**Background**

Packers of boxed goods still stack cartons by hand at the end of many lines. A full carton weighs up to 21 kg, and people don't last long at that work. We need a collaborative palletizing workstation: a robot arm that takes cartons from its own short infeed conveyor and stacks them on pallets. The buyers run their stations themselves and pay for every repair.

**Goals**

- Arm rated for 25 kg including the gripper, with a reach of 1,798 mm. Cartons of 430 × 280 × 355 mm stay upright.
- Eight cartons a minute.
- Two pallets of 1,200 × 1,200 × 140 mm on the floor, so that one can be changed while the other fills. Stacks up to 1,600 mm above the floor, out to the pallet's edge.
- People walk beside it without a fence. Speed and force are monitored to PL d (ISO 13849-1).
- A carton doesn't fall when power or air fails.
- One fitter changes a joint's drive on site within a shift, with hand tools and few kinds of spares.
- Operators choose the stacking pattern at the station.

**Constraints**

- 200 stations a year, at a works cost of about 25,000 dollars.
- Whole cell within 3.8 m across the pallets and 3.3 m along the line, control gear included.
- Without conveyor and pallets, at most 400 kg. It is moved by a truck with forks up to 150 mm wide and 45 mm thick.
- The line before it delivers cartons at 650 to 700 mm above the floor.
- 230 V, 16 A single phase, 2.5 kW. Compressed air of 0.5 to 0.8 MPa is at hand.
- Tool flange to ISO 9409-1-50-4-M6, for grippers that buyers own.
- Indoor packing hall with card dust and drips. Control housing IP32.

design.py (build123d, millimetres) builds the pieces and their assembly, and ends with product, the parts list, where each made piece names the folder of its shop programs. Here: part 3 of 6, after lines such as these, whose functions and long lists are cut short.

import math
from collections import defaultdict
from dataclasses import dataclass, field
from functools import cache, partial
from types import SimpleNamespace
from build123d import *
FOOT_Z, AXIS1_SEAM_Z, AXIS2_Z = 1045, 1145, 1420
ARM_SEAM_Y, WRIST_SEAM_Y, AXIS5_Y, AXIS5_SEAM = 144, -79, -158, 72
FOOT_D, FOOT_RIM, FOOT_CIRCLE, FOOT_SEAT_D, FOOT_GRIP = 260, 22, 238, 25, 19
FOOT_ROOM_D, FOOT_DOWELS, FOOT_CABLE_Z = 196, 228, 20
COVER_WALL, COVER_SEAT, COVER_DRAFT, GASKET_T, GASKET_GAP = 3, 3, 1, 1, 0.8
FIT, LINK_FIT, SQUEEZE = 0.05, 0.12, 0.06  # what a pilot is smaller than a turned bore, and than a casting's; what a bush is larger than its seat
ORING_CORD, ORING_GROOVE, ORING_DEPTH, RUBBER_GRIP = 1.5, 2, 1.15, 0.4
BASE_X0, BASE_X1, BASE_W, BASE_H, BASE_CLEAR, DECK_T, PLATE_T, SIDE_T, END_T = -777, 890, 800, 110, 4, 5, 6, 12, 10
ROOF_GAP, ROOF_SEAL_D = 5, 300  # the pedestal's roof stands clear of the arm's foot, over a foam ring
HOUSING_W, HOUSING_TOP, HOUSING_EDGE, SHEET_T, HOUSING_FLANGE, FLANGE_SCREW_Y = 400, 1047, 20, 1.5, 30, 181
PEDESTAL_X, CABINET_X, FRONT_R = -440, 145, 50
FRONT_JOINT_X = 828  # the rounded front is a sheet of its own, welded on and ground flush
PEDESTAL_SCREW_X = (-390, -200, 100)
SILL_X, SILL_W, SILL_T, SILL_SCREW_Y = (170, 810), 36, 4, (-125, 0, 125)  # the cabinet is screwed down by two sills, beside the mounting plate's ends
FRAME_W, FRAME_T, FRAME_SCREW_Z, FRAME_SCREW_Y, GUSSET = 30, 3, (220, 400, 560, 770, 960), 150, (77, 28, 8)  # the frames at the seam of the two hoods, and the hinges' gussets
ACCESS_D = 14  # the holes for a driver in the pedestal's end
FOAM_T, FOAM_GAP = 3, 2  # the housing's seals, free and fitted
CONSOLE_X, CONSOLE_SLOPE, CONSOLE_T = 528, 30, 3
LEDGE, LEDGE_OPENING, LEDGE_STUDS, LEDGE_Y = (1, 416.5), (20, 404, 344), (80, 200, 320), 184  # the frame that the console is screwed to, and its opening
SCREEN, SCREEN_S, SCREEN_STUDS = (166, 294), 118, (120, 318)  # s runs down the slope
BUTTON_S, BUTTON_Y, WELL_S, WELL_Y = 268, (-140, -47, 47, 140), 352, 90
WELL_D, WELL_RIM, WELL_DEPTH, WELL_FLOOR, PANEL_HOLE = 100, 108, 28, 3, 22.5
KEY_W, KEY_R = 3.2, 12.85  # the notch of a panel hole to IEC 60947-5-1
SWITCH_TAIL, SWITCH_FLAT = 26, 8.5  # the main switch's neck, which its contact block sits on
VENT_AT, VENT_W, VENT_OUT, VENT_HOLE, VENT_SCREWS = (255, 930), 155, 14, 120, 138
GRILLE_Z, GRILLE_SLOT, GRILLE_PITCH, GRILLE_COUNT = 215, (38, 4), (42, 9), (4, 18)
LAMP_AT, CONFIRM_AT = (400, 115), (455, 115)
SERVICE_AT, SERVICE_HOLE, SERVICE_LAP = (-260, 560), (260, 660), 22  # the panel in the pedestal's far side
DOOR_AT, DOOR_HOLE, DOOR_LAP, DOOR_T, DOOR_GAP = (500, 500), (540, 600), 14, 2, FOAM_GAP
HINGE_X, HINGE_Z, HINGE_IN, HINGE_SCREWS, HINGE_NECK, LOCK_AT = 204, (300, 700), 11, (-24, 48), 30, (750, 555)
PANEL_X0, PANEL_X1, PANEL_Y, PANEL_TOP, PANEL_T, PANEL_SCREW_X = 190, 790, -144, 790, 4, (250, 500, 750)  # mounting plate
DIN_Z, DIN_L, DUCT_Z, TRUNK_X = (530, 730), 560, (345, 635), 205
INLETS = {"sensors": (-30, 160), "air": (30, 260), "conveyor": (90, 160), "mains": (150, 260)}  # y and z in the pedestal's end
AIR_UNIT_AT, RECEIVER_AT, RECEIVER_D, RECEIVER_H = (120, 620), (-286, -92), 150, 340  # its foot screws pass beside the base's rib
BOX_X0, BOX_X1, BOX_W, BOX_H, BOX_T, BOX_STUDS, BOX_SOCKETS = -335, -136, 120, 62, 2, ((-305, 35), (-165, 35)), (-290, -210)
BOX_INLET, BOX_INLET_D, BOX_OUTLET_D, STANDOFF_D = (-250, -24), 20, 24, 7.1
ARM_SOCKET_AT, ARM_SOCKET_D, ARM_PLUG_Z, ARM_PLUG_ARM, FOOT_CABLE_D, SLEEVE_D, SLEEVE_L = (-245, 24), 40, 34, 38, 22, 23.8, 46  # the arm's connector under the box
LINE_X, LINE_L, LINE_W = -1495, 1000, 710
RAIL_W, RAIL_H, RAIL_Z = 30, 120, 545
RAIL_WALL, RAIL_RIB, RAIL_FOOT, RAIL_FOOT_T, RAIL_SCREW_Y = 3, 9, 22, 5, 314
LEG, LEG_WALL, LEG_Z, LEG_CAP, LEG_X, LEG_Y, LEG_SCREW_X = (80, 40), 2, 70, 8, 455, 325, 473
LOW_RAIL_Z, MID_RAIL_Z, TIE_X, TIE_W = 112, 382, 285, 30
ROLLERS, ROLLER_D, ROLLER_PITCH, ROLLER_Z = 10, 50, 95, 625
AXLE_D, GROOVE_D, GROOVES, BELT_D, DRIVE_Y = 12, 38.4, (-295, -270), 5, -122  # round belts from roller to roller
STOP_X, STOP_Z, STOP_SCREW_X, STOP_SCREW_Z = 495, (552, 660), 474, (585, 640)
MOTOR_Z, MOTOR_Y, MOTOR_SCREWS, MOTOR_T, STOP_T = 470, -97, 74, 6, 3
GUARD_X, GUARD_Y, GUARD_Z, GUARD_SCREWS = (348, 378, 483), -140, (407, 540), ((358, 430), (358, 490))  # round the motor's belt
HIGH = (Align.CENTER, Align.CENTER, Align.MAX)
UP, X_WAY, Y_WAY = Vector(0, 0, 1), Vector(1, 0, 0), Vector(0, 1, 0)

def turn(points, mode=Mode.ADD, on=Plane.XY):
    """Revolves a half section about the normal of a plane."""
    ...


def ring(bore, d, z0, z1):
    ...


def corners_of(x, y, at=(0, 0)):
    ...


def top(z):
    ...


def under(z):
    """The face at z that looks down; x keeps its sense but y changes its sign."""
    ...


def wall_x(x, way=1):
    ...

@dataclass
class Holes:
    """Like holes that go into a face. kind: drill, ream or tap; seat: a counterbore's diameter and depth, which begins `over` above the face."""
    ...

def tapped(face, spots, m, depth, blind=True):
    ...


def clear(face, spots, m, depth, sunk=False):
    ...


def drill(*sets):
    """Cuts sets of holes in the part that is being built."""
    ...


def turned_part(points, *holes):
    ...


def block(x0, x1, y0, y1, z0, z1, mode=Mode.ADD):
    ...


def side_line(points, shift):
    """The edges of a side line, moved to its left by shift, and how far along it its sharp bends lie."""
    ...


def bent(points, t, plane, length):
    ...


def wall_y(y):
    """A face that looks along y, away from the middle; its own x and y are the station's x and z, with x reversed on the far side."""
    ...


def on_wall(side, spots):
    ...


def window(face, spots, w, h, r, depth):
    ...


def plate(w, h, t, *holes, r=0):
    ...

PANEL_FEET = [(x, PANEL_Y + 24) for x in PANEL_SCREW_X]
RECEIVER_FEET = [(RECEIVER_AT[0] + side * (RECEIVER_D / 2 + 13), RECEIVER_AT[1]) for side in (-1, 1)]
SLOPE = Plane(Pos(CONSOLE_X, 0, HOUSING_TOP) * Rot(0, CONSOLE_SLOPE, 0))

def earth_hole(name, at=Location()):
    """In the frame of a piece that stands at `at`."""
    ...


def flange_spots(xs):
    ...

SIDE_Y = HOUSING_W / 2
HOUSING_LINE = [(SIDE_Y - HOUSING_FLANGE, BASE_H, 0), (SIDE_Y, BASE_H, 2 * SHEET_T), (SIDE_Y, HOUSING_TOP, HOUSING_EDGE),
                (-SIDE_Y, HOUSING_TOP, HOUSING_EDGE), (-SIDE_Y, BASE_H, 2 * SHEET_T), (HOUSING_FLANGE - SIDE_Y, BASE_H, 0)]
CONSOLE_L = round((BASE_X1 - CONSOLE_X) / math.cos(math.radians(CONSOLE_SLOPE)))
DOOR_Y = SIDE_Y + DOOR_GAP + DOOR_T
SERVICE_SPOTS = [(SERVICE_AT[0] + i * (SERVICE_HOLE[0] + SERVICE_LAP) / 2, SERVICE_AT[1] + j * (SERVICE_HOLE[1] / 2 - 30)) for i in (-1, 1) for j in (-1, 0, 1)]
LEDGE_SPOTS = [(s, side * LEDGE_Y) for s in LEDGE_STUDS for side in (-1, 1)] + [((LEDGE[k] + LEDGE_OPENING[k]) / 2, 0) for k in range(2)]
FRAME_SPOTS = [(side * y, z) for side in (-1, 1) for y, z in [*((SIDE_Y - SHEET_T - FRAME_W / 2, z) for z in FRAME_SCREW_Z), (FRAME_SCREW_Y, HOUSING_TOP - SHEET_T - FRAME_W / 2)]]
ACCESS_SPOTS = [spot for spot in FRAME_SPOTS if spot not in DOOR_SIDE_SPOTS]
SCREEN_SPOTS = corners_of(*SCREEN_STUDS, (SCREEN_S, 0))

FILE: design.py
BOX_SPOTS = [(x, side * y) for (x, y), side in zip(BOX_STUDS, (1, -1))]


def both_sides(at):
    return [(at[0], -at[1]), at]


def hinge_spots(leaf):
    return [(HINGE_X + HINGE_SCREWS[leaf], z + k * 16) for z in HINGE_Z for k in (-1, 1)]


def sheet_under_slope(line, plane, length):
    """A bent sheet that is trimmed square along the console's slope."""
    faces = [Face.extrude(plane * edge, plane.z_dir * length) for edge in side_line(line, 0)[0]]
    outside = Shell([f for face in faces for f in (face.split(SLOPE, Keep.BOTTOM) or face).faces()])
    middle = outside.bounding_box().center()
    face = max(outside.faces(), key=lambda f: f.area)
    add(Solid.thicken(outside, math.copysign(SHEET_T, face.normal_at().dot(middle - face.center()))))

def make_pedestal_cover():
    with BuildPart() as cover:
        bent(HOUSING_LINE, SHEET_T, Plane.YZ.offset(PEDESTAL_X), CABINET_X - PEDESTAL_X)
        roof = top(HOUSING_TOP)
        drill(Holes(roof, [(0, 0)], FOOT_D + 2 * ROOF_GAP, SHEET_T), Holes(roof, [BOX_INLET], BOX_INLET_D, SHEET_T), Holes(roof, [ARM_SOCKET_AT], ARM_SOCKET_D + 0.5, SHEET_T), clear(roof, BOX_SPOTS, 5, SHEET_T),
              clear(top(BASE_H + SHEET_T), flange_spots(PEDESTAL_SCREW_X), 6, SHEET_T), Holes(wall_y(SIDE_Y), on_wall(1, SERVICE_SPOTS), 6.4, SHEET_T))
        window(wall_y(SIDE_Y), on_wall(1, [SERVICE_AT]), *SERVICE_HOLE, 10, SHEET_T)
    return cover.part


def make_roof_seal():
    """It hugs the column's boss, wherever the roof comes to lie."""
    return turned_part(ring(FOOT_D - 1.5, ROOF_SEAL_D, 0, FOAM_T))


def make_service_panel():
    with BuildPart() as panel:
        with BuildSketch(wall_y(SIDE_Y + FOAM_GAP)):
            with Locations(*on_wall(1, [SERVICE_AT])):
                RectangleRounded(*(side + 2 * SERVICE_LAP for side in SERVICE_HOLE), 8)
        extrude(amount=SHEET_T)
        drill(clear(wall_y(SIDE_Y + FOAM_GAP + SHEET_T), on_wall(1, SERVICE_SPOTS), 5, SHEET_T), earth_hole("Service panel"))
    return panel.part


def make_service_seal():
    with BuildPart() as seal:
        with BuildSketch():
            RectangleRounded(*(side + 2 * SERVICE_LAP - 4 for side in SERVICE_HOLE), 8)
            RectangleRounded(*(side + 4 for side in SERVICE_HOLE), 12, mode=Mode.SUBTRACT)
        extrude(amount=FOAM_T)
        drill(Holes(top(FOAM_T), [(x - SERVICE_AT[0], z - SERVICE_AT[1]) for x, z in SERVICE_SPOTS], 6.4, FOAM_T))
    return seal.part


END_AT = Plane.YZ.offset(PEDESTAL_X).location
AIR_UNIT_SPOTS = [(AIR_UNIT_AT[0] + k * 20, AIR_UNIT_AT[1]) for k in (-1, 1)]


def hood_section(inset=0):
    """The room inside a hood, less a margin all round."""
    with BuildSketch() as outline:
        with Locations((0, BASE_H + SHEET_T + inset)):
            Rectangle(HOUSING_W - 2 * (SHEET_T + inset), HOUSING_TOP - BASE_H - 2 * (SHEET_T + inset), align=(Align.CENTER, Align.MIN))
        fillet(outline.vertices().group_by(Axis.Y)[-1], HOUSING_EDGE - SHEET_T - inset)
        fillet(outline.vertices().group_by(Axis.Y)[0], 2)
    return outline.sketch


def make_pedestal_end():
    with BuildPart() as end:
        extrude(hood_section(), amount=SHEET_T)
        drill(Holes(top(SHEET_T), list(INLETS.values()), PANEL_HOLE, SHEET_T), Holes(top(SHEET_T), ACCESS_SPOTS, ACCESS_D, SHEET_T), clear(top(SHEET_T), AIR_UNIT_SPOTS, 5, SHEET_T),
              earth_hole("Pedestal end", END_AT))
    return end.part


def seam_arch(t, inset):
    with BuildPart() as arch:
        with BuildSketch():
            add(hood_section(inset))
            RectangleRounded(HOUSING_W - 2 * (SHEET_T + FRAME_W - inset), 2 * (HOUSING_TOP - SHEET_T - FRAME_W + inset), 10, mode=Mode.SUBTRACT)
        extrude(amount=t)
        drill(Holes(top(t), FRAME_SPOTS, 6.4, t))
    return arch.part


def make_seam_frame():
    """One stiffens the open end of each hood; its holes take a screw or a clinch nut."""
    return seam_arch(FRAME_T, 0)


def make_seam_gasket():
    return seam_arch(FOAM_T, 2)


def make_hinge_gusset():
    """Leads the door's weight from the wall into the seam's frame."""
    length, root, tip = GUSSET
    with BuildPart() as gusset:
        with BuildSketch():
            Polygon((0, 0), (0, -root), (length, -tip), (length, 0), align=None)
        extrude(amount=FRAME_T, dir=UP)
    return gusset.part


def make_sill():
    return plate(SILL_W, HOUSING_W - 2 * HOUSING_FLANGE, SILL_T, clear(top(SILL_T), [(0, y) for y in SILL_SCREW_Y], 6, SILL_T))


def make_cabinet():
    with BuildPart() as cabinet:
        sheet_under_slope(HOUSING_LINE, Plane.YZ.offset(CABINET_X), FRONT_JOINT_X - CABINET_X)
        for side in (-1, 1):
            window(wall_y(side * SIDE_Y), on_wall(side, [VENT_AT]), VENT_HOLE, VENT_HOLE, 6, SHEET_T)
            drill(clear(wall_y(side * SIDE_Y), on_wall(side, corners_of(VENT_SCREWS, VENT_SCREWS, VENT_AT)), 4, SHEET_T))
        window(wall_y(SIDE_Y), on_wall(1, [DOOR_AT]), *DOOR_HOLE, 10, SHEET_T)
        drill(clear(wall_y(SIDE_Y), on_wall(1, hinge_spots(0)), 5, SHEET_T), Holes(top(HOUSING_TOP), both_sides(LAMP_AT) + both_sides(CONFIRM_AT), PANEL_HOLE, SHEET_T), earth_hole("Cabinet"))
    return cabinet.part


def make_cabinet_front():
    line = [(FRONT_JOINT_X, -SIDE_Y, 0), (BASE_X1, -SIDE_Y, FRONT_R), (BASE_X1, SIDE_Y, FRONT_R), (FRONT_JOINT_X, SIDE_Y, 0)]
    with BuildPart() as front:
        sheet_under_slope(line, top(BASE_H), HOUSING_TOP)
        with BuildSketch(wall_x(BASE_X1)):
            with Locations((0, GRILLE_Z)), GridLocations(*GRILLE_PITCH, *GRILLE_COUNT):
                Rectangle(*GRILLE_SLOT)
        extrude(amount=-SHEET_T, mode=Mode.SUBTRACT)
    return front.part


def console_ring(t, inset):
    """Follows the cabinet's inside, whose round edges the slope cuts as ellipses."""
    (start, end), (first, last, width), slope, y = LEDGE, LEDGE_OPENING, math.radians(CONSOLE_SLOPE), SIDE_Y - SHEET_T - inset
    corners = [(start + inset, 1, HOUSING_EDGE - SHEET_T, math.sin(slope)), (end - inset, -1, FRONT_R - SHEET_T, math.cos(slope))]
    with BuildPart() as frame:
        with BuildSketch():
            with Locations(((start + end) / 2, 0)):
                Rectangle(end - start - 2 * inset, 2 * y)
            for s, way, r, shortened in corners:
                with Locations(*both_sides((s + way * r / shortened / 2, y - r / 2))):
                    Rectangle(r / shortened, r, mode=Mode.SUBTRACT)
                with Locations(*both_sides((s + way * r / shortened, y - r))):
                    Ellipse(r / shortened, r)
            with BuildSketch(mode=Mode.SUBTRACT) as opening:
                with Locations(((first + last) / 2, 0)):
                    Rectangle(last - first + 2 * inset, width + 2 * inset)
                fillet(opening.vertices().group_by(Axis.X)[-1], 40)
                fillet(opening.vertices().group_by(Axis.X)[0], 8)
        extrude(amount=t)
        drill(clear(top(t), LEDGE_SPOTS, 4, t))
    return frame.part


def make_console_ledge():
    return console_ring(SHEET_T, 0)


def make_console_gasket():
    return console_ring(FOAM_T, 1)


def make_screen_gasket():
    with BuildPart() as gasket:
        with BuildSketch():
            RectangleRounded(SCREEN[0] + 22, SCREEN[1] + 40, 3)
            RectangleRounded(*SCREEN, 2, mode=Mode.SUBTRACT)
        extrude(amount=GASKET_T)
        drill(clear(top(GASKET_T), corners_of(*SCREEN_STUDS), 4, GASKET_T))
    return gasket.part


def console_holes():
    return [Holes(top(CONSOLE_T), LEDGE_SPOTS + SCREEN_SPOTS, 4, CONSOLE_T, "ream"), earth_hole("Console", SLOPE.location)]


def make_console():
    with BuildPart() as console:
        with BuildSketch() as outline:
            Rectangle(CONSOLE_L, HOUSING_W, align=(Align.MIN, Align.CENTER))
            fillet(outline.vertices().group_by(Axis.X)[-1], FRONT_R)
            fillet(outline.vertices().group_by(Axis.X)[0], HOUSING_EDGE + 5)
        extrude(amount=CONSOLE_T)
        face = top(CONSOLE_T)
        window(face, [(SCREEN_S, 0)], *SCREEN, 2, CONSOLE_T)
        drill(Holes(face, [(BUTTON_S, y) for y in BUTTON_Y], PANEL_HOLE, CONSOLE_T), Holes(face, both_sides((WELL_S, WELL_Y)), WELL_D + 0.3, CONSOLE_T), *console_holes())
    return console.part


WELL = [(PANEL_HOLE, -WELL_DEPTH), (WELL_D - 4, -WELL_DEPTH), (WELL_D - 4, 1.5, 0.5), (WELL_RIM, 1.5, 0.5), (WELL_RIM, 0), (WELL_D, 0), (WELL_D, -WELL_DEPTH - WELL_FLOOR, 0.5),
        (PANEL_HOLE, -WELL_DEPTH - WELL_FLOOR)]


def make_switch_well():
    with BuildPart() as well:
        turn(WELL)
        block(0, KEY_R, -KEY_W / 2, KEY_W / 2, -WELL_DEPTH - WELL_FLOOR, -WELL_DEPTH, Mode.SUBTRACT)
    return well.part


def make_door():
    with BuildPart() as door:
        with BuildSketch(wall_y(DOOR_Y)):
            with Locations(*on_wall(1, [DOOR_AT])):
                RectangleRounded(DOOR_HOLE[0] + 2 * DOOR_LAP, DOOR_HOLE[1] + 2 * DOOR_LAP, 8)
        extrude(amount=-DOOR_T)
        drill(clear(wall_y(DOOR_Y), on_wall(1, hinge_spots(1)), 5, DOOR_T), Holes(wall_y(DOOR_Y), on_wall(1, [LOCK_AT]), PANEL_HOLE, DOOR_T), earth_hole("Door"))
    return door.part


def make_door_seal():
    with BuildPart() as seal:
        with BuildSketch():
            RectangleRounded(DOOR_HOLE[0] + 2 * DOOR_LAP - 4, DOOR_HOLE[1] + 2 * DOOR_LAP - 4, 8)
            RectangleRounded(DOOR_HOLE[0] + 4, DOOR_HOLE[1] + 4, 12, mode=Mode.SUBTRACT)
        extrude(amount=FOAM_T)
    return seal.part


def hinge_threads(leaf):
    """The hinge's pin is the z axis, inside the cabinet; leaf 0 lies behind the wall, leaf 1 behind the door."""
    y, depth = (HINGE_IN + DOOR_GAP, 6) if leaf else (HINGE_IN - SHEET_T, HINGE_IN - SHEET_T)
    return tapped(wall_y(y), on_wall(1, [(HINGE_SCREWS[leaf], -16), (HINGE_SCREWS[leaf], 16)]), 5, depth, False)


def make_hinge_leaf(leaf):
    """The door's leaf has a swan neck, whose arm meets the other leaf at a right angle."""
    y, r = hinge_threads(leaf).face.origin.Y, HINGE_NECK
    with BuildPart() as hinge:
        if leaf:
            turn(ring(2 * r, 2 * r + 8, -12, 12))
            block(-2 * r, -4, -2 * r, 2 * r, -12, 12, Mode.SUBTRACT)
            block(-2 * r, 2 * r, y - 1, 2 * r, -12, 12, Mode.SUBTRACT)
            block(-4, 4, -r - 2, 0, -12, 12)
            block(r, 2 * r, y - 6, y, -25, 25)
            Cylinder(4, 24)
            Cylinder(2.05, 24, mode=Mode.SUBTRACT)
        else:
            block(-32, 22, 4, y, -25, 25)
            block(-32, -16, 0, y, -25, 25)
            for z0, z1 in ((-25, -12.1), (12.1, 25)):
                block(-4, 4, -4, y, z0, z1)
            block(-4.5, 4.5, 3, 4.2, -12.1, 12.1, Mode.SUBTRACT)
            Cylinder(2, 50)
        drill(hinge_threads(leaf))
    return hinge.part


def make_filter_mat():
    return plate(GRILLE_PITCH[0] * GRILLE_COUNT[0] + 20, GRILLE_PITCH[1] * GRILLE_COUNT[1] + 20, 10)


def make_lock_housing():
    return turned_part([(14.1, -16), (22, -16), (22, 0), (29, 0), (29, 4, 1), (14.1, 4)])


def make_lock_spindle():
    with BuildPart() as spindle:
        turn([(0, -16.1), (14, -16.1), (14, 4.1), (18, 4.1), (18, 6), (0, 6)])
        block(-4, 4, -4, 4, -18.9, -16)
        block(-7, 7, -1.5, 1.5, 6, 9)
        turn(ring(0, 5, -18.9, -9), Mode.SUBTRACT)
    return spindle.part


def make_lock_cam():
    reach = -(DOOR_Y - SIDE_Y + SHEET_T)
    with BuildPart() as cam:
        bent([(-10, -19.1, 0), (15, -19.1, 4), (21, reach - 3, 1), (34, reach - 3, 0)], 3, Plane.XZ.offset(-9), 18)
        block(-4.05, 4.05, -4.05, 4.05, -20, -15, Mode.SUBTRACT)
        with BuildSketch(Plane.YZ.offset(15)):  # ramps that draw the door in
            for side in (-1, 1):
                Polygon((side * 2, reach), (side * 9, reach), (side * 9, reach - 2.4), align=None)
        extrude(amount=20, dir=X_WAY, mode=Mode.SUBTRACT)
    return cam.part


def make_cable_box():
    r, z = 2 * BOX_T, HOUSING_TOP + BOX_H
    with BuildPart() as box:
        bent([(BOX_W / 2, HOUSING_TOP, 0), (BOX_W / 2, z, r), (-BOX_W / 2, z, r), (-BOX_W / 2, HOUSING_TOP, 0)], BOX_T, Plane.YZ.offset(BOX_X0 + r), BOX_X1 - BOX_X0 - 2 * r)
        bent([(BOX_X1, HOUSING_TOP, 0), (BOX_X1, z, r), (BOX_X0, z, r), (BOX_X0, HOUSING_TOP, 0)], BOX_T, Plane.XZ.offset(r - BOX_W / 2), BOX_W - 2 * r)
        for side in (-1, 1):
            block(BOX_X0 + 1, BOX_X1 - 1, side * BOX_W / 2, side * (BOX_W / 2 - BOX_T), HOUSING_TOP, z - r - 2)
        drill(Holes(wall_y(-BOX_W / 2), [(x, HOUSING_TOP + 25) for x in BOX_SOCKETS], PANEL_HOLE, BOX_T), Holes(top(z), BOX_SPOTS, STANDOFF_D, BOX_T))
        with BuildSketch(wall_x(BOX_X1)):  # open below, so that the box goes on over the arm's lead
            SlotCenterPoint((0, HOUSING_TOP), (0, FOOT_Z + FOOT_CABLE_Z), BOX_OUTLET_D)
        extrude(amount=-BOX_T, mode=Mode.SUBTRACT)
    return box.part


# ---------------------------------------------------------------- bought panel parts: M22 x 1 necks in 22.5 holes, the panel's face at z = 0
def make_panel_part(head, length=14):
    return turned_part([(0, -length), (20, -length), (20, -12), (22, -12), (22, 0), *head])


def make_gland(bore):
    with BuildPart() as gland:
        turn([(bore, -12), (22, -12), (22, 0), (26, 0), (26, 16), (bore + 5, 24), (bore, 24)])
        with BuildSketch():
            RegularPolygon(13.5, 6, major_radius=False)
            Circle(bore / 2, mode=Mode.SUBTRACT)
        extrude(amount=6)
    return gland.part


def make_grommet(bore, hole, wall):
    return turned_part([(bore, -wall - 1.5), (hole + 5, -wall - 1.5), (hole + 5, -wall), (hole, -wall), (hole, 0), (hole + 5, 0), (hole + 5, 1.5), (bore, 1.5)])


def make_blanking_plug():
    d = ACCESS_D + RUBBER_GRIP
    return turned_part([(0, -5), (d, -5, 1), (d, 0), (ACCESS_D + 4, 0), (ACCESS_D + 4, 1.5, 0.8), (0, 1.5)])


def make_arm_socket():
    d = ARM_SOCKET_D
    return turned_part([(0, -30), (d - 4, -30), (d - 4, -12), (d, -12), (d, 0), (d + 6, 0), (d + 6, 3), (d - 4, 3), (d - 4, 15, 0.8), (0, 15)])


def make_arm_plug():
    """An angled hood on a coupling nut; its outlet points to +x."""
    d = ARM_SOCKET_D
    with BuildPart() as plug:
        turn([(d - 4, 3.5, 0.5), (d + 6, 3.5, 1), (d + 6, 20, 1), (d, 20), (d, ARM_PLUG_Z + 16, 5), (0, ARM_PLUG_Z + 16), (0, 15), (d - 4, 15)])
        turn([(0, 0), (24, 0), (24, ARM_PLUG_ARM, 2), (0, ARM_PLUG_ARM)], on=Plane((0, 0, ARM_PLUG_Z), x_dir=(0, 1, 0), z_dir=(1, 0, 0)))
    return plug.part


def make_standoff():
    return turned_part([(5, -0.8), (9, -0.8), (9, 0), (STANDOFF_D + SQUEEZE, 0), (STANDOFF_D + SQUEEZE, BOX_T), (7, BOX_T), (7, BOX_H), (5, BOX_H)])


def make_signal_lamp():
    with BuildPart() as lamp:
        turn([(0, -30), (20, -30), (20, -12), (22, -12), (22, 0), (52, 0), (52, 14), (48, 14), (48, 52), (0, 52)])
        fillet(lamp.edges().sort_by(Axis.Z)[-1], 22)
    return lamp.part


def make_keyed_part(head, length=14):
    """Its lug lies in the hole's notch."""
    with BuildPart() as part:
        add(make_panel_part(head, length))
        block(0, KEY_R - 0.2, 0.1 - KEY_W / 2, KEY_W / 2 - 0.1, 0.2 - WELL_FLOOR, 0)
    return part.part


def make_main_switch():
    with BuildPart() as switch:
        add(make_keyed_part([(62, 0), (62, 10), (54, 16), (0, 16)], SWITCH_TAIL))
        block(SWITCH_FLAT, 11, -11, 11, -SWITCH_TAIL, -12, Mode.SUBTRACT)
        with BuildSketch(top(16)):
            SlotOverall(62, 16)
        extrude(amount=14)
    return switch.part


CONTACTS_SCREW = tapped(wall_x(22), [(0, -7)], 5, 22 - SWITCH_FLAT, False)


def make_main_contacts():
    """Its bore has a flat, and a set screw locks it on the neck's."""
    with BuildPart() as contacts:
        Box(44, 48, 48, align=HIGH)
        with BuildSketch():
            Circle(10.05)
            with Locations((SWITCH_FLAT + 0.05, 0)):
                Rectangle(4, 22, align=(Align.MIN, Align.CENTER), mode=Mode.SUBTRACT)
        extrude(amount=11.5 - SWITCH_TAIL, mode=Mode.SUBTRACT)
        drill(CONTACTS_SCREW)
    return contacts.part


def make_contact_block(w, h, depth):
    with BuildPart() as contacts:
        Box(w, h, depth, align=HIGH)
        turn(ring(0, 22, -12, 0), Mode.SUBTRACT)
    return contacts.part


def make_touch_panel():
    with BuildPart() as screen:
        with BuildSketch():
            RectangleRounded(SCREEN[0] - 1, SCREEN[1] - 1, 2)
        extrude(amount=CONSOLE_T + GASKET_GAP)
        Box(SCREEN[0] + 24, SCREEN[1] + 42, 2, align=HIGH)
        Box(SCREEN[0] + 10, SCREEN[1] + 4, 38, align=HIGH)
        drill(clear(top(0), corners_of(*SCREEN_STUDS), 4, 2))
    return screen.part


VENT_THREADS = tapped(under(0), corners_of(VENT_SCREWS, VENT_SCREWS), 4, 10, False)


def make_filter_fan():
    with BuildPart() as fan:
        with BuildSketch():
            RectangleRounded(VENT_W, VENT_W, 5)
        extrude(amount=VENT_OUT)
        with BuildSketch():
            RectangleRounded(VENT_HOLE - 1, VENT_HOLE - 1, 6)
        extrude(amount=-40)
        with BuildSketch(top(VENT_OUT)):
            with GridLocations(44, 9, 3, 14):
                Rectangle(41, 5)
        extrude(amount=11, dir=(0, 0.8, -1), mode=Mode.SUBTRACT)
        turn(ring(44, VENT_HOLE - 6, -40, VENT_OUT - 7), Mode.SUBTRACT)
        block(-VENT_HOLE / 2 + 1, VENT_HOLE / 2 - 1, -3, 3, -40, -36)
        drill(VENT_THREADS)
    return fan.part


AIR_UNIT_THREADS = tapped(under(0), [(-20, 0), (20, 0)], 5, 10, False)


def make_air_unit():
    """It hangs on a wall at z = 0, with y up."""
    with BuildPart() as unit:
        block(-45, 45, -25, 25, 0, 56)
        turn([(0, -130), (26, -130), (44, -112), (44, 0), (40, 0), (40, 45), (34, 45), (34, 75, 3), (0, 75)], on=Plane((0, 0, 30), x_dir=(1, 0, 0), z_dir=(0, 1, 0)))
        turn([(0, 56), (40, 56), (40, 72, 2), (0, 72)])
        drill(AIR_UNIT_THREADS)
    return unit.part


def make_air_receiver():
    """It stands on z = 0, with its valves and its pressure switch on top."""
    with BuildPart() as receiver:
        turn([(0, 4), (RECEIVER_D, 4), (RECEIVER_D, RECEIVER_H - 40), (0, RECEIVER_H - 40)])
        fillet(receiver.edges().filter_by(GeomType.CIRCLE), 35)
        block(-RECEIVER_D / 2 - 23, RECEIVER_D / 2 + 23, -35, 35, 0, 4)
        block(-15, 15, -30, 30, RECEIVER_H - 40, RECEIVER_H)
        drill(clear(top(4), [(x - RECEIVER_AT[0], 0) for x, _ in RECEIVER_FEET], 6, 4))
    return receiver.part


# ---------------------------------------------------------------- switchgear
# name: (what is bought, grams, x, z, width, height, depth); those at a rail's height clip on it, the others are screwed to the plate
GEAR = {
    "Arm controller": ("robot controller 24 V 60 W with CAN master", 4200, 345, 220, 260, 180, 110),
    "Drive supply": ("power supply 230 V to 48 V 42 A 2000 W, 92 % efficient, with its own fans", 2000, 636, 235, 270, 127, 42),
    "Shunt regulator": ("braking chopper 52 V 80 A with resistor 0.68 ohm: 4000 W for 2 s, 300 W on average", 1500, 515, 415, 190, 60, 70),
    "Mains filter": ("mains filter 250 V 16 A", 400, 720, 408, 100, 45, 45),
    "Vacuum valve": ("solenoid valve 3/2 bistable 24 V 2 W", 300, 310, 405, 100, 40, 36),
    "Breaker": ("leakage circuit breaker 230 V 16 A 30 mA", 220, 740, DIN_Z[0], 36, 85, 72),
    "Control supply": ("power supply 230 V to 24 V 10 A 240 W", 1000, 670, DIN_Z[0], 63, 125, 114),
    "Conveyor contactor": ("motor contactor 230 V 9 A with overload relay, coil 24 V", 380, 600, DIN_Z[0], 45, 80, 90),
    "Drive contactor A": ("DC contactor 48 V 63 A with mirror contact, coil 24 V", 450, 530, DIN_Z[0], 45, 85, 95),
    "Drive contactor B": ("DC contactor 48 V 63 A with mirror contact, coil 24 V", 450, 460, DIN_Z[0], 45, 85, 95),
    "Drive fuse": ("electronic fuse 48 V DC 40 A, trips in 0.1 s above it", 150, 418, DIN_Z[0], 27, 85, 72),
    "Terminals": ("terminal strip 6 mm2: 24 V ways with 4 A fuses, and 0 V ways bridged to its earth terminals", 400, 320, DIN_Z[0], 160, 60, 48),
    "Auxiliary supply": ("power supply 230 V to 48 V 2.5 A 120 W", 600, 730, DIN_Z[1], 40, 125, 114),
    "Safety controller": ("safety controller 24 V 10 W, two channels, PL d, with a CAN port for the joints' monitors", 600, 620, DIN_Z[1], 135, 100, 115),
    "Auxiliary fuses": ("two fuse terminals 48 V DC, 1 A and 2 A", 50, 538, DIN_Z[1], 24, 70, 60),
    "Brake relay": ("safety relay with two force-guided contacts in series, 48 V DC 4 A, coils 24 V", 200, 279, DIN_Z[1], 24, 100, 115),
    "IO module": ("I/O module 24 V, 32 inputs and 32 outputs 0.5 A", 700, 410, DIN_Z[1], 230, 100, 70),
}
PANEL_FACE = Plane((0, PANEL_Y, 0), x_dir=(-1, 0, 0), z_dir=(0, 1, 0))
PANEL_MID = (PANEL_X0 + PANEL_X1) / 2
DIN_SPOTS = [(-DIN_L / 2 + 15, 0), (0, 0), (DIN_L / 2 - 15, 0)]
LUG_T = 1


def gear_feet(name):
    _, _, _, _, w, h, _ = GEAR[name]
    return corners_of(w + 12, h - 20) if h > 100 else [(-w / 2 - 6, 0), (w / 2 + 6, 0)]


def make_gear(name):
    _, _, _, z, w, h, depth = GEAR[name]
    with BuildPart() as gear:
        if z in DIN_Z:  # on a rail to EN 60715, 35 x 7.5
            block(-w / 2, w / 2, -h / 2, h / 2, 4.5, 0.7 * depth)
            block(-w / 2, w / 2, -h / 4, h / 4, 0.7 * depth, depth)
            with BuildSketch(Plane.YZ):
                Polygon((-17.5, 7.5), (-17.5, 6.5), (-16.9, 6.5), (-18, 4.5), (18, 4.5), (16.9, 6.5), (17.5, 6.5), (17.5, 7.5), align=None)
            extrude(amount=w, both=True, mode=Mode.SUBTRACT)
        else:
            block(-w / 2 - 12, w / 2 + 12, -h / 2, h / 2, 0, 2)
            block(-w / 2, w / 2, -h / 2, h / 2, 2, depth)
            drill(clear(top(2), gear_feet(name), 4, 2))
    return gear.part


def make_earth_lug(bore, d, reach):
    """A toothed ring with a crimp barrel toward +x."""
    with BuildPart() as lug:
        turn(ring(bore, d, 0, LUG_T))
        block(bore / 2 + 1, reach, -2.5, 2.5, 0, LUG_T)
        block(reach - 8, reach, -2.5, 2.5, 0, 5)
    return lug.part


def make_din_rail():
    with BuildPart() as rail:
        with BuildSketch(Plane.YZ):
            Polygon((-17.5, 7.5), (-17.5, 6.5), (-13.5, 6.5), (-13.5, 0), (13.5, 0), (13.5, 6.5), (17.5, 6.5), (17.5, 7.5), (12.5, 7.5), (12.5, 1), (-12.5, 1), (-12.5, 7.5), align=None)
        extrude(amount=DIN_L / 2, both=True)
        drill(clear(top(1), DIN_SPOTS, 4, 1))
    return rail.part


def mounting_plate_holes():
    feet = [(-x + u, z + v) for name, (_, _, x, z, *_) in GEAR.items() if z not in DIN_Z for u, v in gear_feet(name)]
    return [tapped(PANEL_FACE, feet + [(u - PANEL_MID, z) for z in DIN_Z for u, _ in DIN_SPOTS], 4, PANEL_T, False), earth_hole("Mounting plate")]


def make_mounting_plate():
    r, back = 2 * PANEL_T, PANEL_Y - PANEL_T
    with BuildPart() as panel:
        bent([(back, PANEL_TOP, 0), (back, BASE_H, r), (PANEL_Y + 40, BASE_H, 0)], PANEL_T, Plane.YZ.offset(PANEL_X0 + r), PANEL_X1 - PANEL_X0 - 2 * r)
        bent([(PANEL_X1, back - 20, 0), (PANEL_X1, PANEL_Y, r), (PANEL_X0, PANEL_Y, r), (PANEL_X0, back - 20, 0)], PANEL_T, top(BASE_H + 20), PANEL_TOP - BASE_H - 20)
        drill(clear(top(BASE_H + PANEL_T), PANEL_FEET, 6, PANEL_T), *mounting_plate_holes())
    return panel.part


# ================================================================ conveyor; x counts from its middle
RAIL_Y = LINE_W / 2 - RAIL_W
ROLLER_X = [((ROLLERS - 1) / 2 - k) * ROLLER_PITCH for k in range(ROLLERS)]
LEG_L = RAIL_Z - LEG_Z - 2 * LEG_CAP
RAIL_SCREW_X = (-LEG_SCREW_X, -TIE_X, TIE_X, LEG_SCREW_X)


def leg_sole_holes():
    return [tapped(top(LEG_CAP), [(0, 0)], 12, LEG_CAP, False)]


def make_leg_sole():
    return plate(*LEG, LEG_CAP, *leg_sole_holes(), r=4)


def leg_top_holes():
    return [tapped(top(LEG_CAP), [(x, RAIL_SCREW_Y - LEG_Y) for x in (LEG_X - LEG_SCREW_X, LEG_SCREW_X - LEG_X)], 8, LEG_CAP, False)]


def make_leg_top():
    return plate(*LEG, LEG_CAP, *leg_top_holes(), r=4)


def rail_section():
    """Outline and hollows of the side profile: y from its inner wall outward, z from its foot up. Two grooves run along the outside."""
    grooves = [p for z in (RAIL_H / 3, 2 * RAIL_H / 3) for p in ((RAIL_W, z - 4), (RAIL_W - 4, z - 4), (RAIL_W - 4, z + 4), (RAIL_W, z + 4))]
    outline = [(-RAIL_FOOT, 0), (RAIL_W, 0), *grooves, (RAIL_W, RAIL_H - 3), (RAIL_W - 3, RAIL_H), (3, RAIL_H), (0, RAIL_H - 3), (0, RAIL_FOOT_T), (-RAIL_FOOT, RAIL_FOOT_T)]
    w, out = RAIL_WALL, RAIL_W - RAIL_WALL
    steps = [p for z in (RAIL_H / 3, 2 * RAIL_H / 3) for p in ((out, z - 4 - w), (out - 4, z - 4 - w), (out - 4, z + 4 + w), (out, z + 4 + w))]
    ribs = [p for z in STOP_SCREW_Z[::-1] for p in ((w, z - RAIL_Z + 8), (RAIL_RIB, z - RAIL_Z + 5), (RAIL_RIB, z - RAIL_Z - 5), (w, z - RAIL_Z - 8))]
    return outline, [[(w, w + 1), (out, w + 1), *steps, (out, RAIL_H - w - 1), (w, RAIL_H - w - 1), *ribs]]


def rail_holes():
    inner = Plane((0, 0, -RAIL_Z), x_dir=(1, 0, 0), z_dir=(0, -1, 0))
    return [Holes(inner, [(x, ROLLER_Z) for x in ROLLER_X], AXLE_D + 0.2, RAIL_WALL), tapped(inner, [(k * STOP_SCREW_X, z) for k in (-1, 1) for z in STOP_SCREW_Z], 5, RAIL_RIB, False),
            clear(top(RAIL_FOOT_T), [(x, RAIL_SCREW_Y - RAIL_Y) for x in RAIL_SCREW_X], 8, RAIL_FOOT_T)]


def make_side_rail():
    outline, hollows = rail_section()
    with BuildPart() as rail:
        with BuildSketch(Plane.YZ):
            Polygon(*outline, align=None)
            Polygon(*hollows[0], align=None, mode=Mode.SUBTRACT)
        extrude(amount=LINE_L / 2, both=True)
        drill(*rail_holes())
    return rail.part


def make_rail_cap():
    with BuildPart() as cap:
        with BuildSketch():
            RectangleRounded(RAIL_W, RAIL_H, 4)
        extrude(amount=4)
        for side in (-1, 1):
            block(RAIL_WALL - RAIL_W / 2, RAIL_W / 2 - RAIL_WALL, side * (RAIL_H / 2 - RAIL_WALL - 1), side * (RAIL_H / 2 - 16), -12, 0)
    return cap.part


def tie_holes():
    return [tapped(top(0), [(0, -RAIL_SCREW_Y), (0, RAIL_SCREW_Y)], 8, 18), tapped(top(0), [(0, AXIS5_Y)], 6, 12)]


def make_tie_bar():
    with BuildPart() as tie:
        Box(TIE_W, 2 * LEG_Y + LEG[1], TIE_W, align=HIGH)
        drill(*tie_holes())
    return tie.part


def stop_holes():
    return [clear(Plane((0, side * (RAIL_Y - STOP_T), 0), x_dir=(side, 0, 0), z_dir=(0, -side, 0)), [(side * STOP_SCREW_X, z) for z in STOP_SCREW_Z], 5, STOP_T) for side in (-1, 1)]


def make_end_stop():
    r, half = 2 * STOP_T, RAIL_Y - 30
    with BuildPart() as stop:
        bent([(STOP_X - 32, -RAIL_Y, 0), (STOP_X, -RAIL_Y, r), (STOP_X, RAIL_Y, r), (STOP_X - 32, RAIL_Y, 0)], STOP_T, top(STOP_Z[0]), STOP_Z[1] - STOP_Z[0])
        bent([(STOP_X - 30, STOP_Z[0] - r, 0), (STOP_X, STOP_Z[0] - r, r), (STOP_X, STOP_Z[1], 0)], STOP_T, Plane.XZ.offset(-half), 2 * half)  # a stiffening lip
        drill(*stop_holes())
    return stop.part


MOTOR_HOLES = clear(wall_y(MOTOR_Y - MOTOR_T), corners_of(MOTOR_SCREWS, MOTOR_SCREWS, (ROLLER_X[0], MOTOR_Z)), 6, MOTOR_T)
GUARD_HOLES = clear(wall_y(MOTOR_Y - MOTOR_T - SHEET_T), GUARD_SCREWS, 5, SHEET_T)


def bracket_holes():
    return [MOTOR_HOLES, tapped(MOTOR_HOLES.face, GUARD_SCREWS, 5, MOTOR_T, False), earth_hole("Motor bracket", Pos(LINE_X, 0, 0))]

def make_motor_bracket():
    x, z = LEG_X + LEG[0] / 2 - 4, MID_RAIL_Z + LEG[1] / 2
    with BuildPart() as bracket:
        bent([(x, LEG[1] / 2 - LEG_Y, 0), (x, MOTOR_Y, 3 * MOTOR_T), (GUARD_X[0], MOTOR_Y, 0)], MOTOR_T, top(z), RAIL_Z - LEG_CAP - z)
        drill(Holes(MOTOR_HOLES.face, [(ROLLER_X[0], MOTOR_Z)], 36, MOTOR_T), *bracket_holes())
    return bracket.part


def make_belt_guard():
    (x0, x1, x2), (z0, z1), y, t = GUARD_X, GUARD_Z, MOTOR_Y - MOTOR_T, SHEET_T
    with BuildPart() as guard:
        bent([(x2, GUARD_Y, 0), (x1, GUARD_Y, t), (x1, y, 2 * t), (x0, y, 0)], t, top(z0), z1 - z0)
        bent([(GUARD_Y - t, z1, 0), (GUARD_Y - t, z0 - 2 * t, 2 * t), (y - 8, z0 - 2 * t, 0)], t, Plane.YZ.offset(x1 + 5), x2 - x1 - 15)
        drill(GUARD_HOLES)
    return guard.part


def grooved(d, z):
    return [(d, z - BELT_D / 2 - 1.5), (GROOVE_D + 3, z - BELT_D / 2 - 0.2), (GROOVE_D, z - BELT_D / 2 - 0.2), (GROOVE_D, z + BELT_D / 2 + 0.2), (GROOVE_D + 3, z + BELT_D / 2 + 0.2), (d, z + BELT_D / 2 + 1.5)]


def make_roller(grooves):
    half = RAIL_Y - 5
    return turned_part([(AXLE_D + 0.1, -half), (ROLLER_D, -half, 2), *(p for z in grooves for p in grooved(ROLLER_D, z)), (ROLLER_D, half, 2), (AXLE_D + 0.1, half)])


def make_roller_axle():
    half = [(AXLE_D, RAIL_Y - 4.8), (AXLE_D + 5, RAIL_Y - 4.8), (AXLE_D + 5, RAIL_Y), (AXLE_D, RAIL_Y), (AXLE_D, RAIL_Y + 10), (0, RAIL_Y + 10)]
    return turned_part(half + [(d, -z) for d, z in half[::-1]])


def make_belt(span):
    with BuildPart() as belt:
        with BuildSketch(Plane((0, (GROOVE_D + BELT_D) / 2, 0), z_dir=(1, 0, 0))):
            Circle(BELT_D / 2)
        r = (GROOVE_D + BELT_D) / 2
        with BuildLine():
            Line((0, r), (span, r))
            ThreePointArc((span, r), (span + r, 0), (span, -r))
            Line((span, -r), (0, -r))
            ThreePointArc((0, -r), (-r, 0), (0, r))
        sweep()
    return belt.part


GEARMOTOR_THREADS = tapped(under(0), corners_of(MOTOR_SCREWS, MOTOR_SCREWS), 6, 14, False)


def make_gearmotor():
    with BuildPart() as motor:
        with BuildSketch():
            RectangleRounded(90, 90, 6)
        extrude(amount=60)
        turn([(0, 60), (96, 60), (96, 280), (104, 280), (104, 350, 8), (0, 350)])
        block(-80, -40, -35, 35, 130, 220)
        turn([(0, -4), (35, -4), (35, 0), (0, 0)])
        turn(ring(0, 15.1, -4, 30), Mode.SUBTRACT)
        drill(GEARMOTOR_THREADS)
    return motor.part


def make_gearmotor_shaft():
    with BuildPart() as shaft:
        turn([(0, -38), (14.98, -38, 0.5), (14.98, 29.9), (0, 29.9)])
        block(6.5, 8, -8, 8, -38, -6, Mode.SUBTRACT)
    return shaft.part


PULLEY_Z = DRIVE_Y - MOTOR_Y
PULLEY = [(15, PULLEY_Z - 8, 0.5), (ROLLER_D, PULLEY_Z - 8, 0.5), (ROLLER_D, PULLEY_Z - 2.7), (GROOVE_D, PULLEY_Z - 2.7), (GROOVE_D, PULLEY_Z + 2.7), (ROLLER_D, PULLEY_Z + 2.7),
          (ROLLER_D, PULLEY_Z + 7, 0.5), (32, PULLEY_Z + 7), (32, PULLEY_Z + 19, 0.5), (15, PULLEY_Z + 19, 0.5)]
PULLEY_SCREW = tapped(Plane((16, 0, PULLEY_Z + 13), x_dir=(0, 1, 0), z_dir=(1, 0, 0)), [(0, 0)], 5, 10, False)


def make_motor_pulley():
    return turned_part(PULLEY, PULLEY_SCREW)


def make_set_screw(m, length):
    with BuildPart() as screw:
        turn([(0, 0), (m, 0, 0.4), (m, -length, 0.6), (0, -length)])
        with BuildSketch():
            RegularPolygon(m / 4, 6, major_radius=False)
        extrude(amount=-m / 2, mode=Mode.SUBTRACT)
    return screw.part


def make_photocell():
    with BuildPart() as eye:
        block(-10, 10, -16, 16, 0, 42)
        turn([(0, -9), (6, -9, 0.5), (6, 0), (0, 0)])
    return eye.part


# ================================================================ parts list
GREY, WHITE, BLACK = "#74757b paint", "white paint", "#262626 paint"
CAST, ALU, STEEL, SHEET, STAINLESS = "aluminium A356", "aluminium 6061-T6", "mild steel S235", "steel DC01", "stainless steel 304"
pieces, makers, places, bodies = {}, {}, defaultdict(list), defaultdict(list, frame=[])
joins, joints, couples, drives, stops, cables, earth_lugs = [], [], [], [], [], [], {}


def made(name, maker, material, finish, **more):
    pieces[name], makers[name] = {"folder": name.lower().replace(" ", "_"), "material": material, "finish": finish, **more}, cache(maker)


def bought(name, maker, sold_as, finish=None, grams=None, material=None, **more):
    given = {"bought": sold_as, "finish": finish, "grams": grams, "material": material, **more}
    pieces[name], makers[name] = {key: value for key, value in given.items() if value}, cache(maker)


def thread(male, d, pitch, z0, z1):
    return [{"male": male, "d": d, "pitch": pitch, "from": [0, 0, z0], "to": [0, 0, z1]}]


COVERS = {"Shoulder": ("shoulder", 0), "Lower arm": ("upper arm", 0), "Upper arm": ("upper arm", 1), "Elbow": ("elbow", 0), "Forearm": ("forearm", 0), "Wrist": ("wrist", 0)}
PAINT = {"foot": GREY, "shoulder": GREY, "upper arm": GREY, "elbow": WHITE, "forearm": WHITE, "wrist": WHITE}
NECK = thread(True, 22, 1, 0, -12)
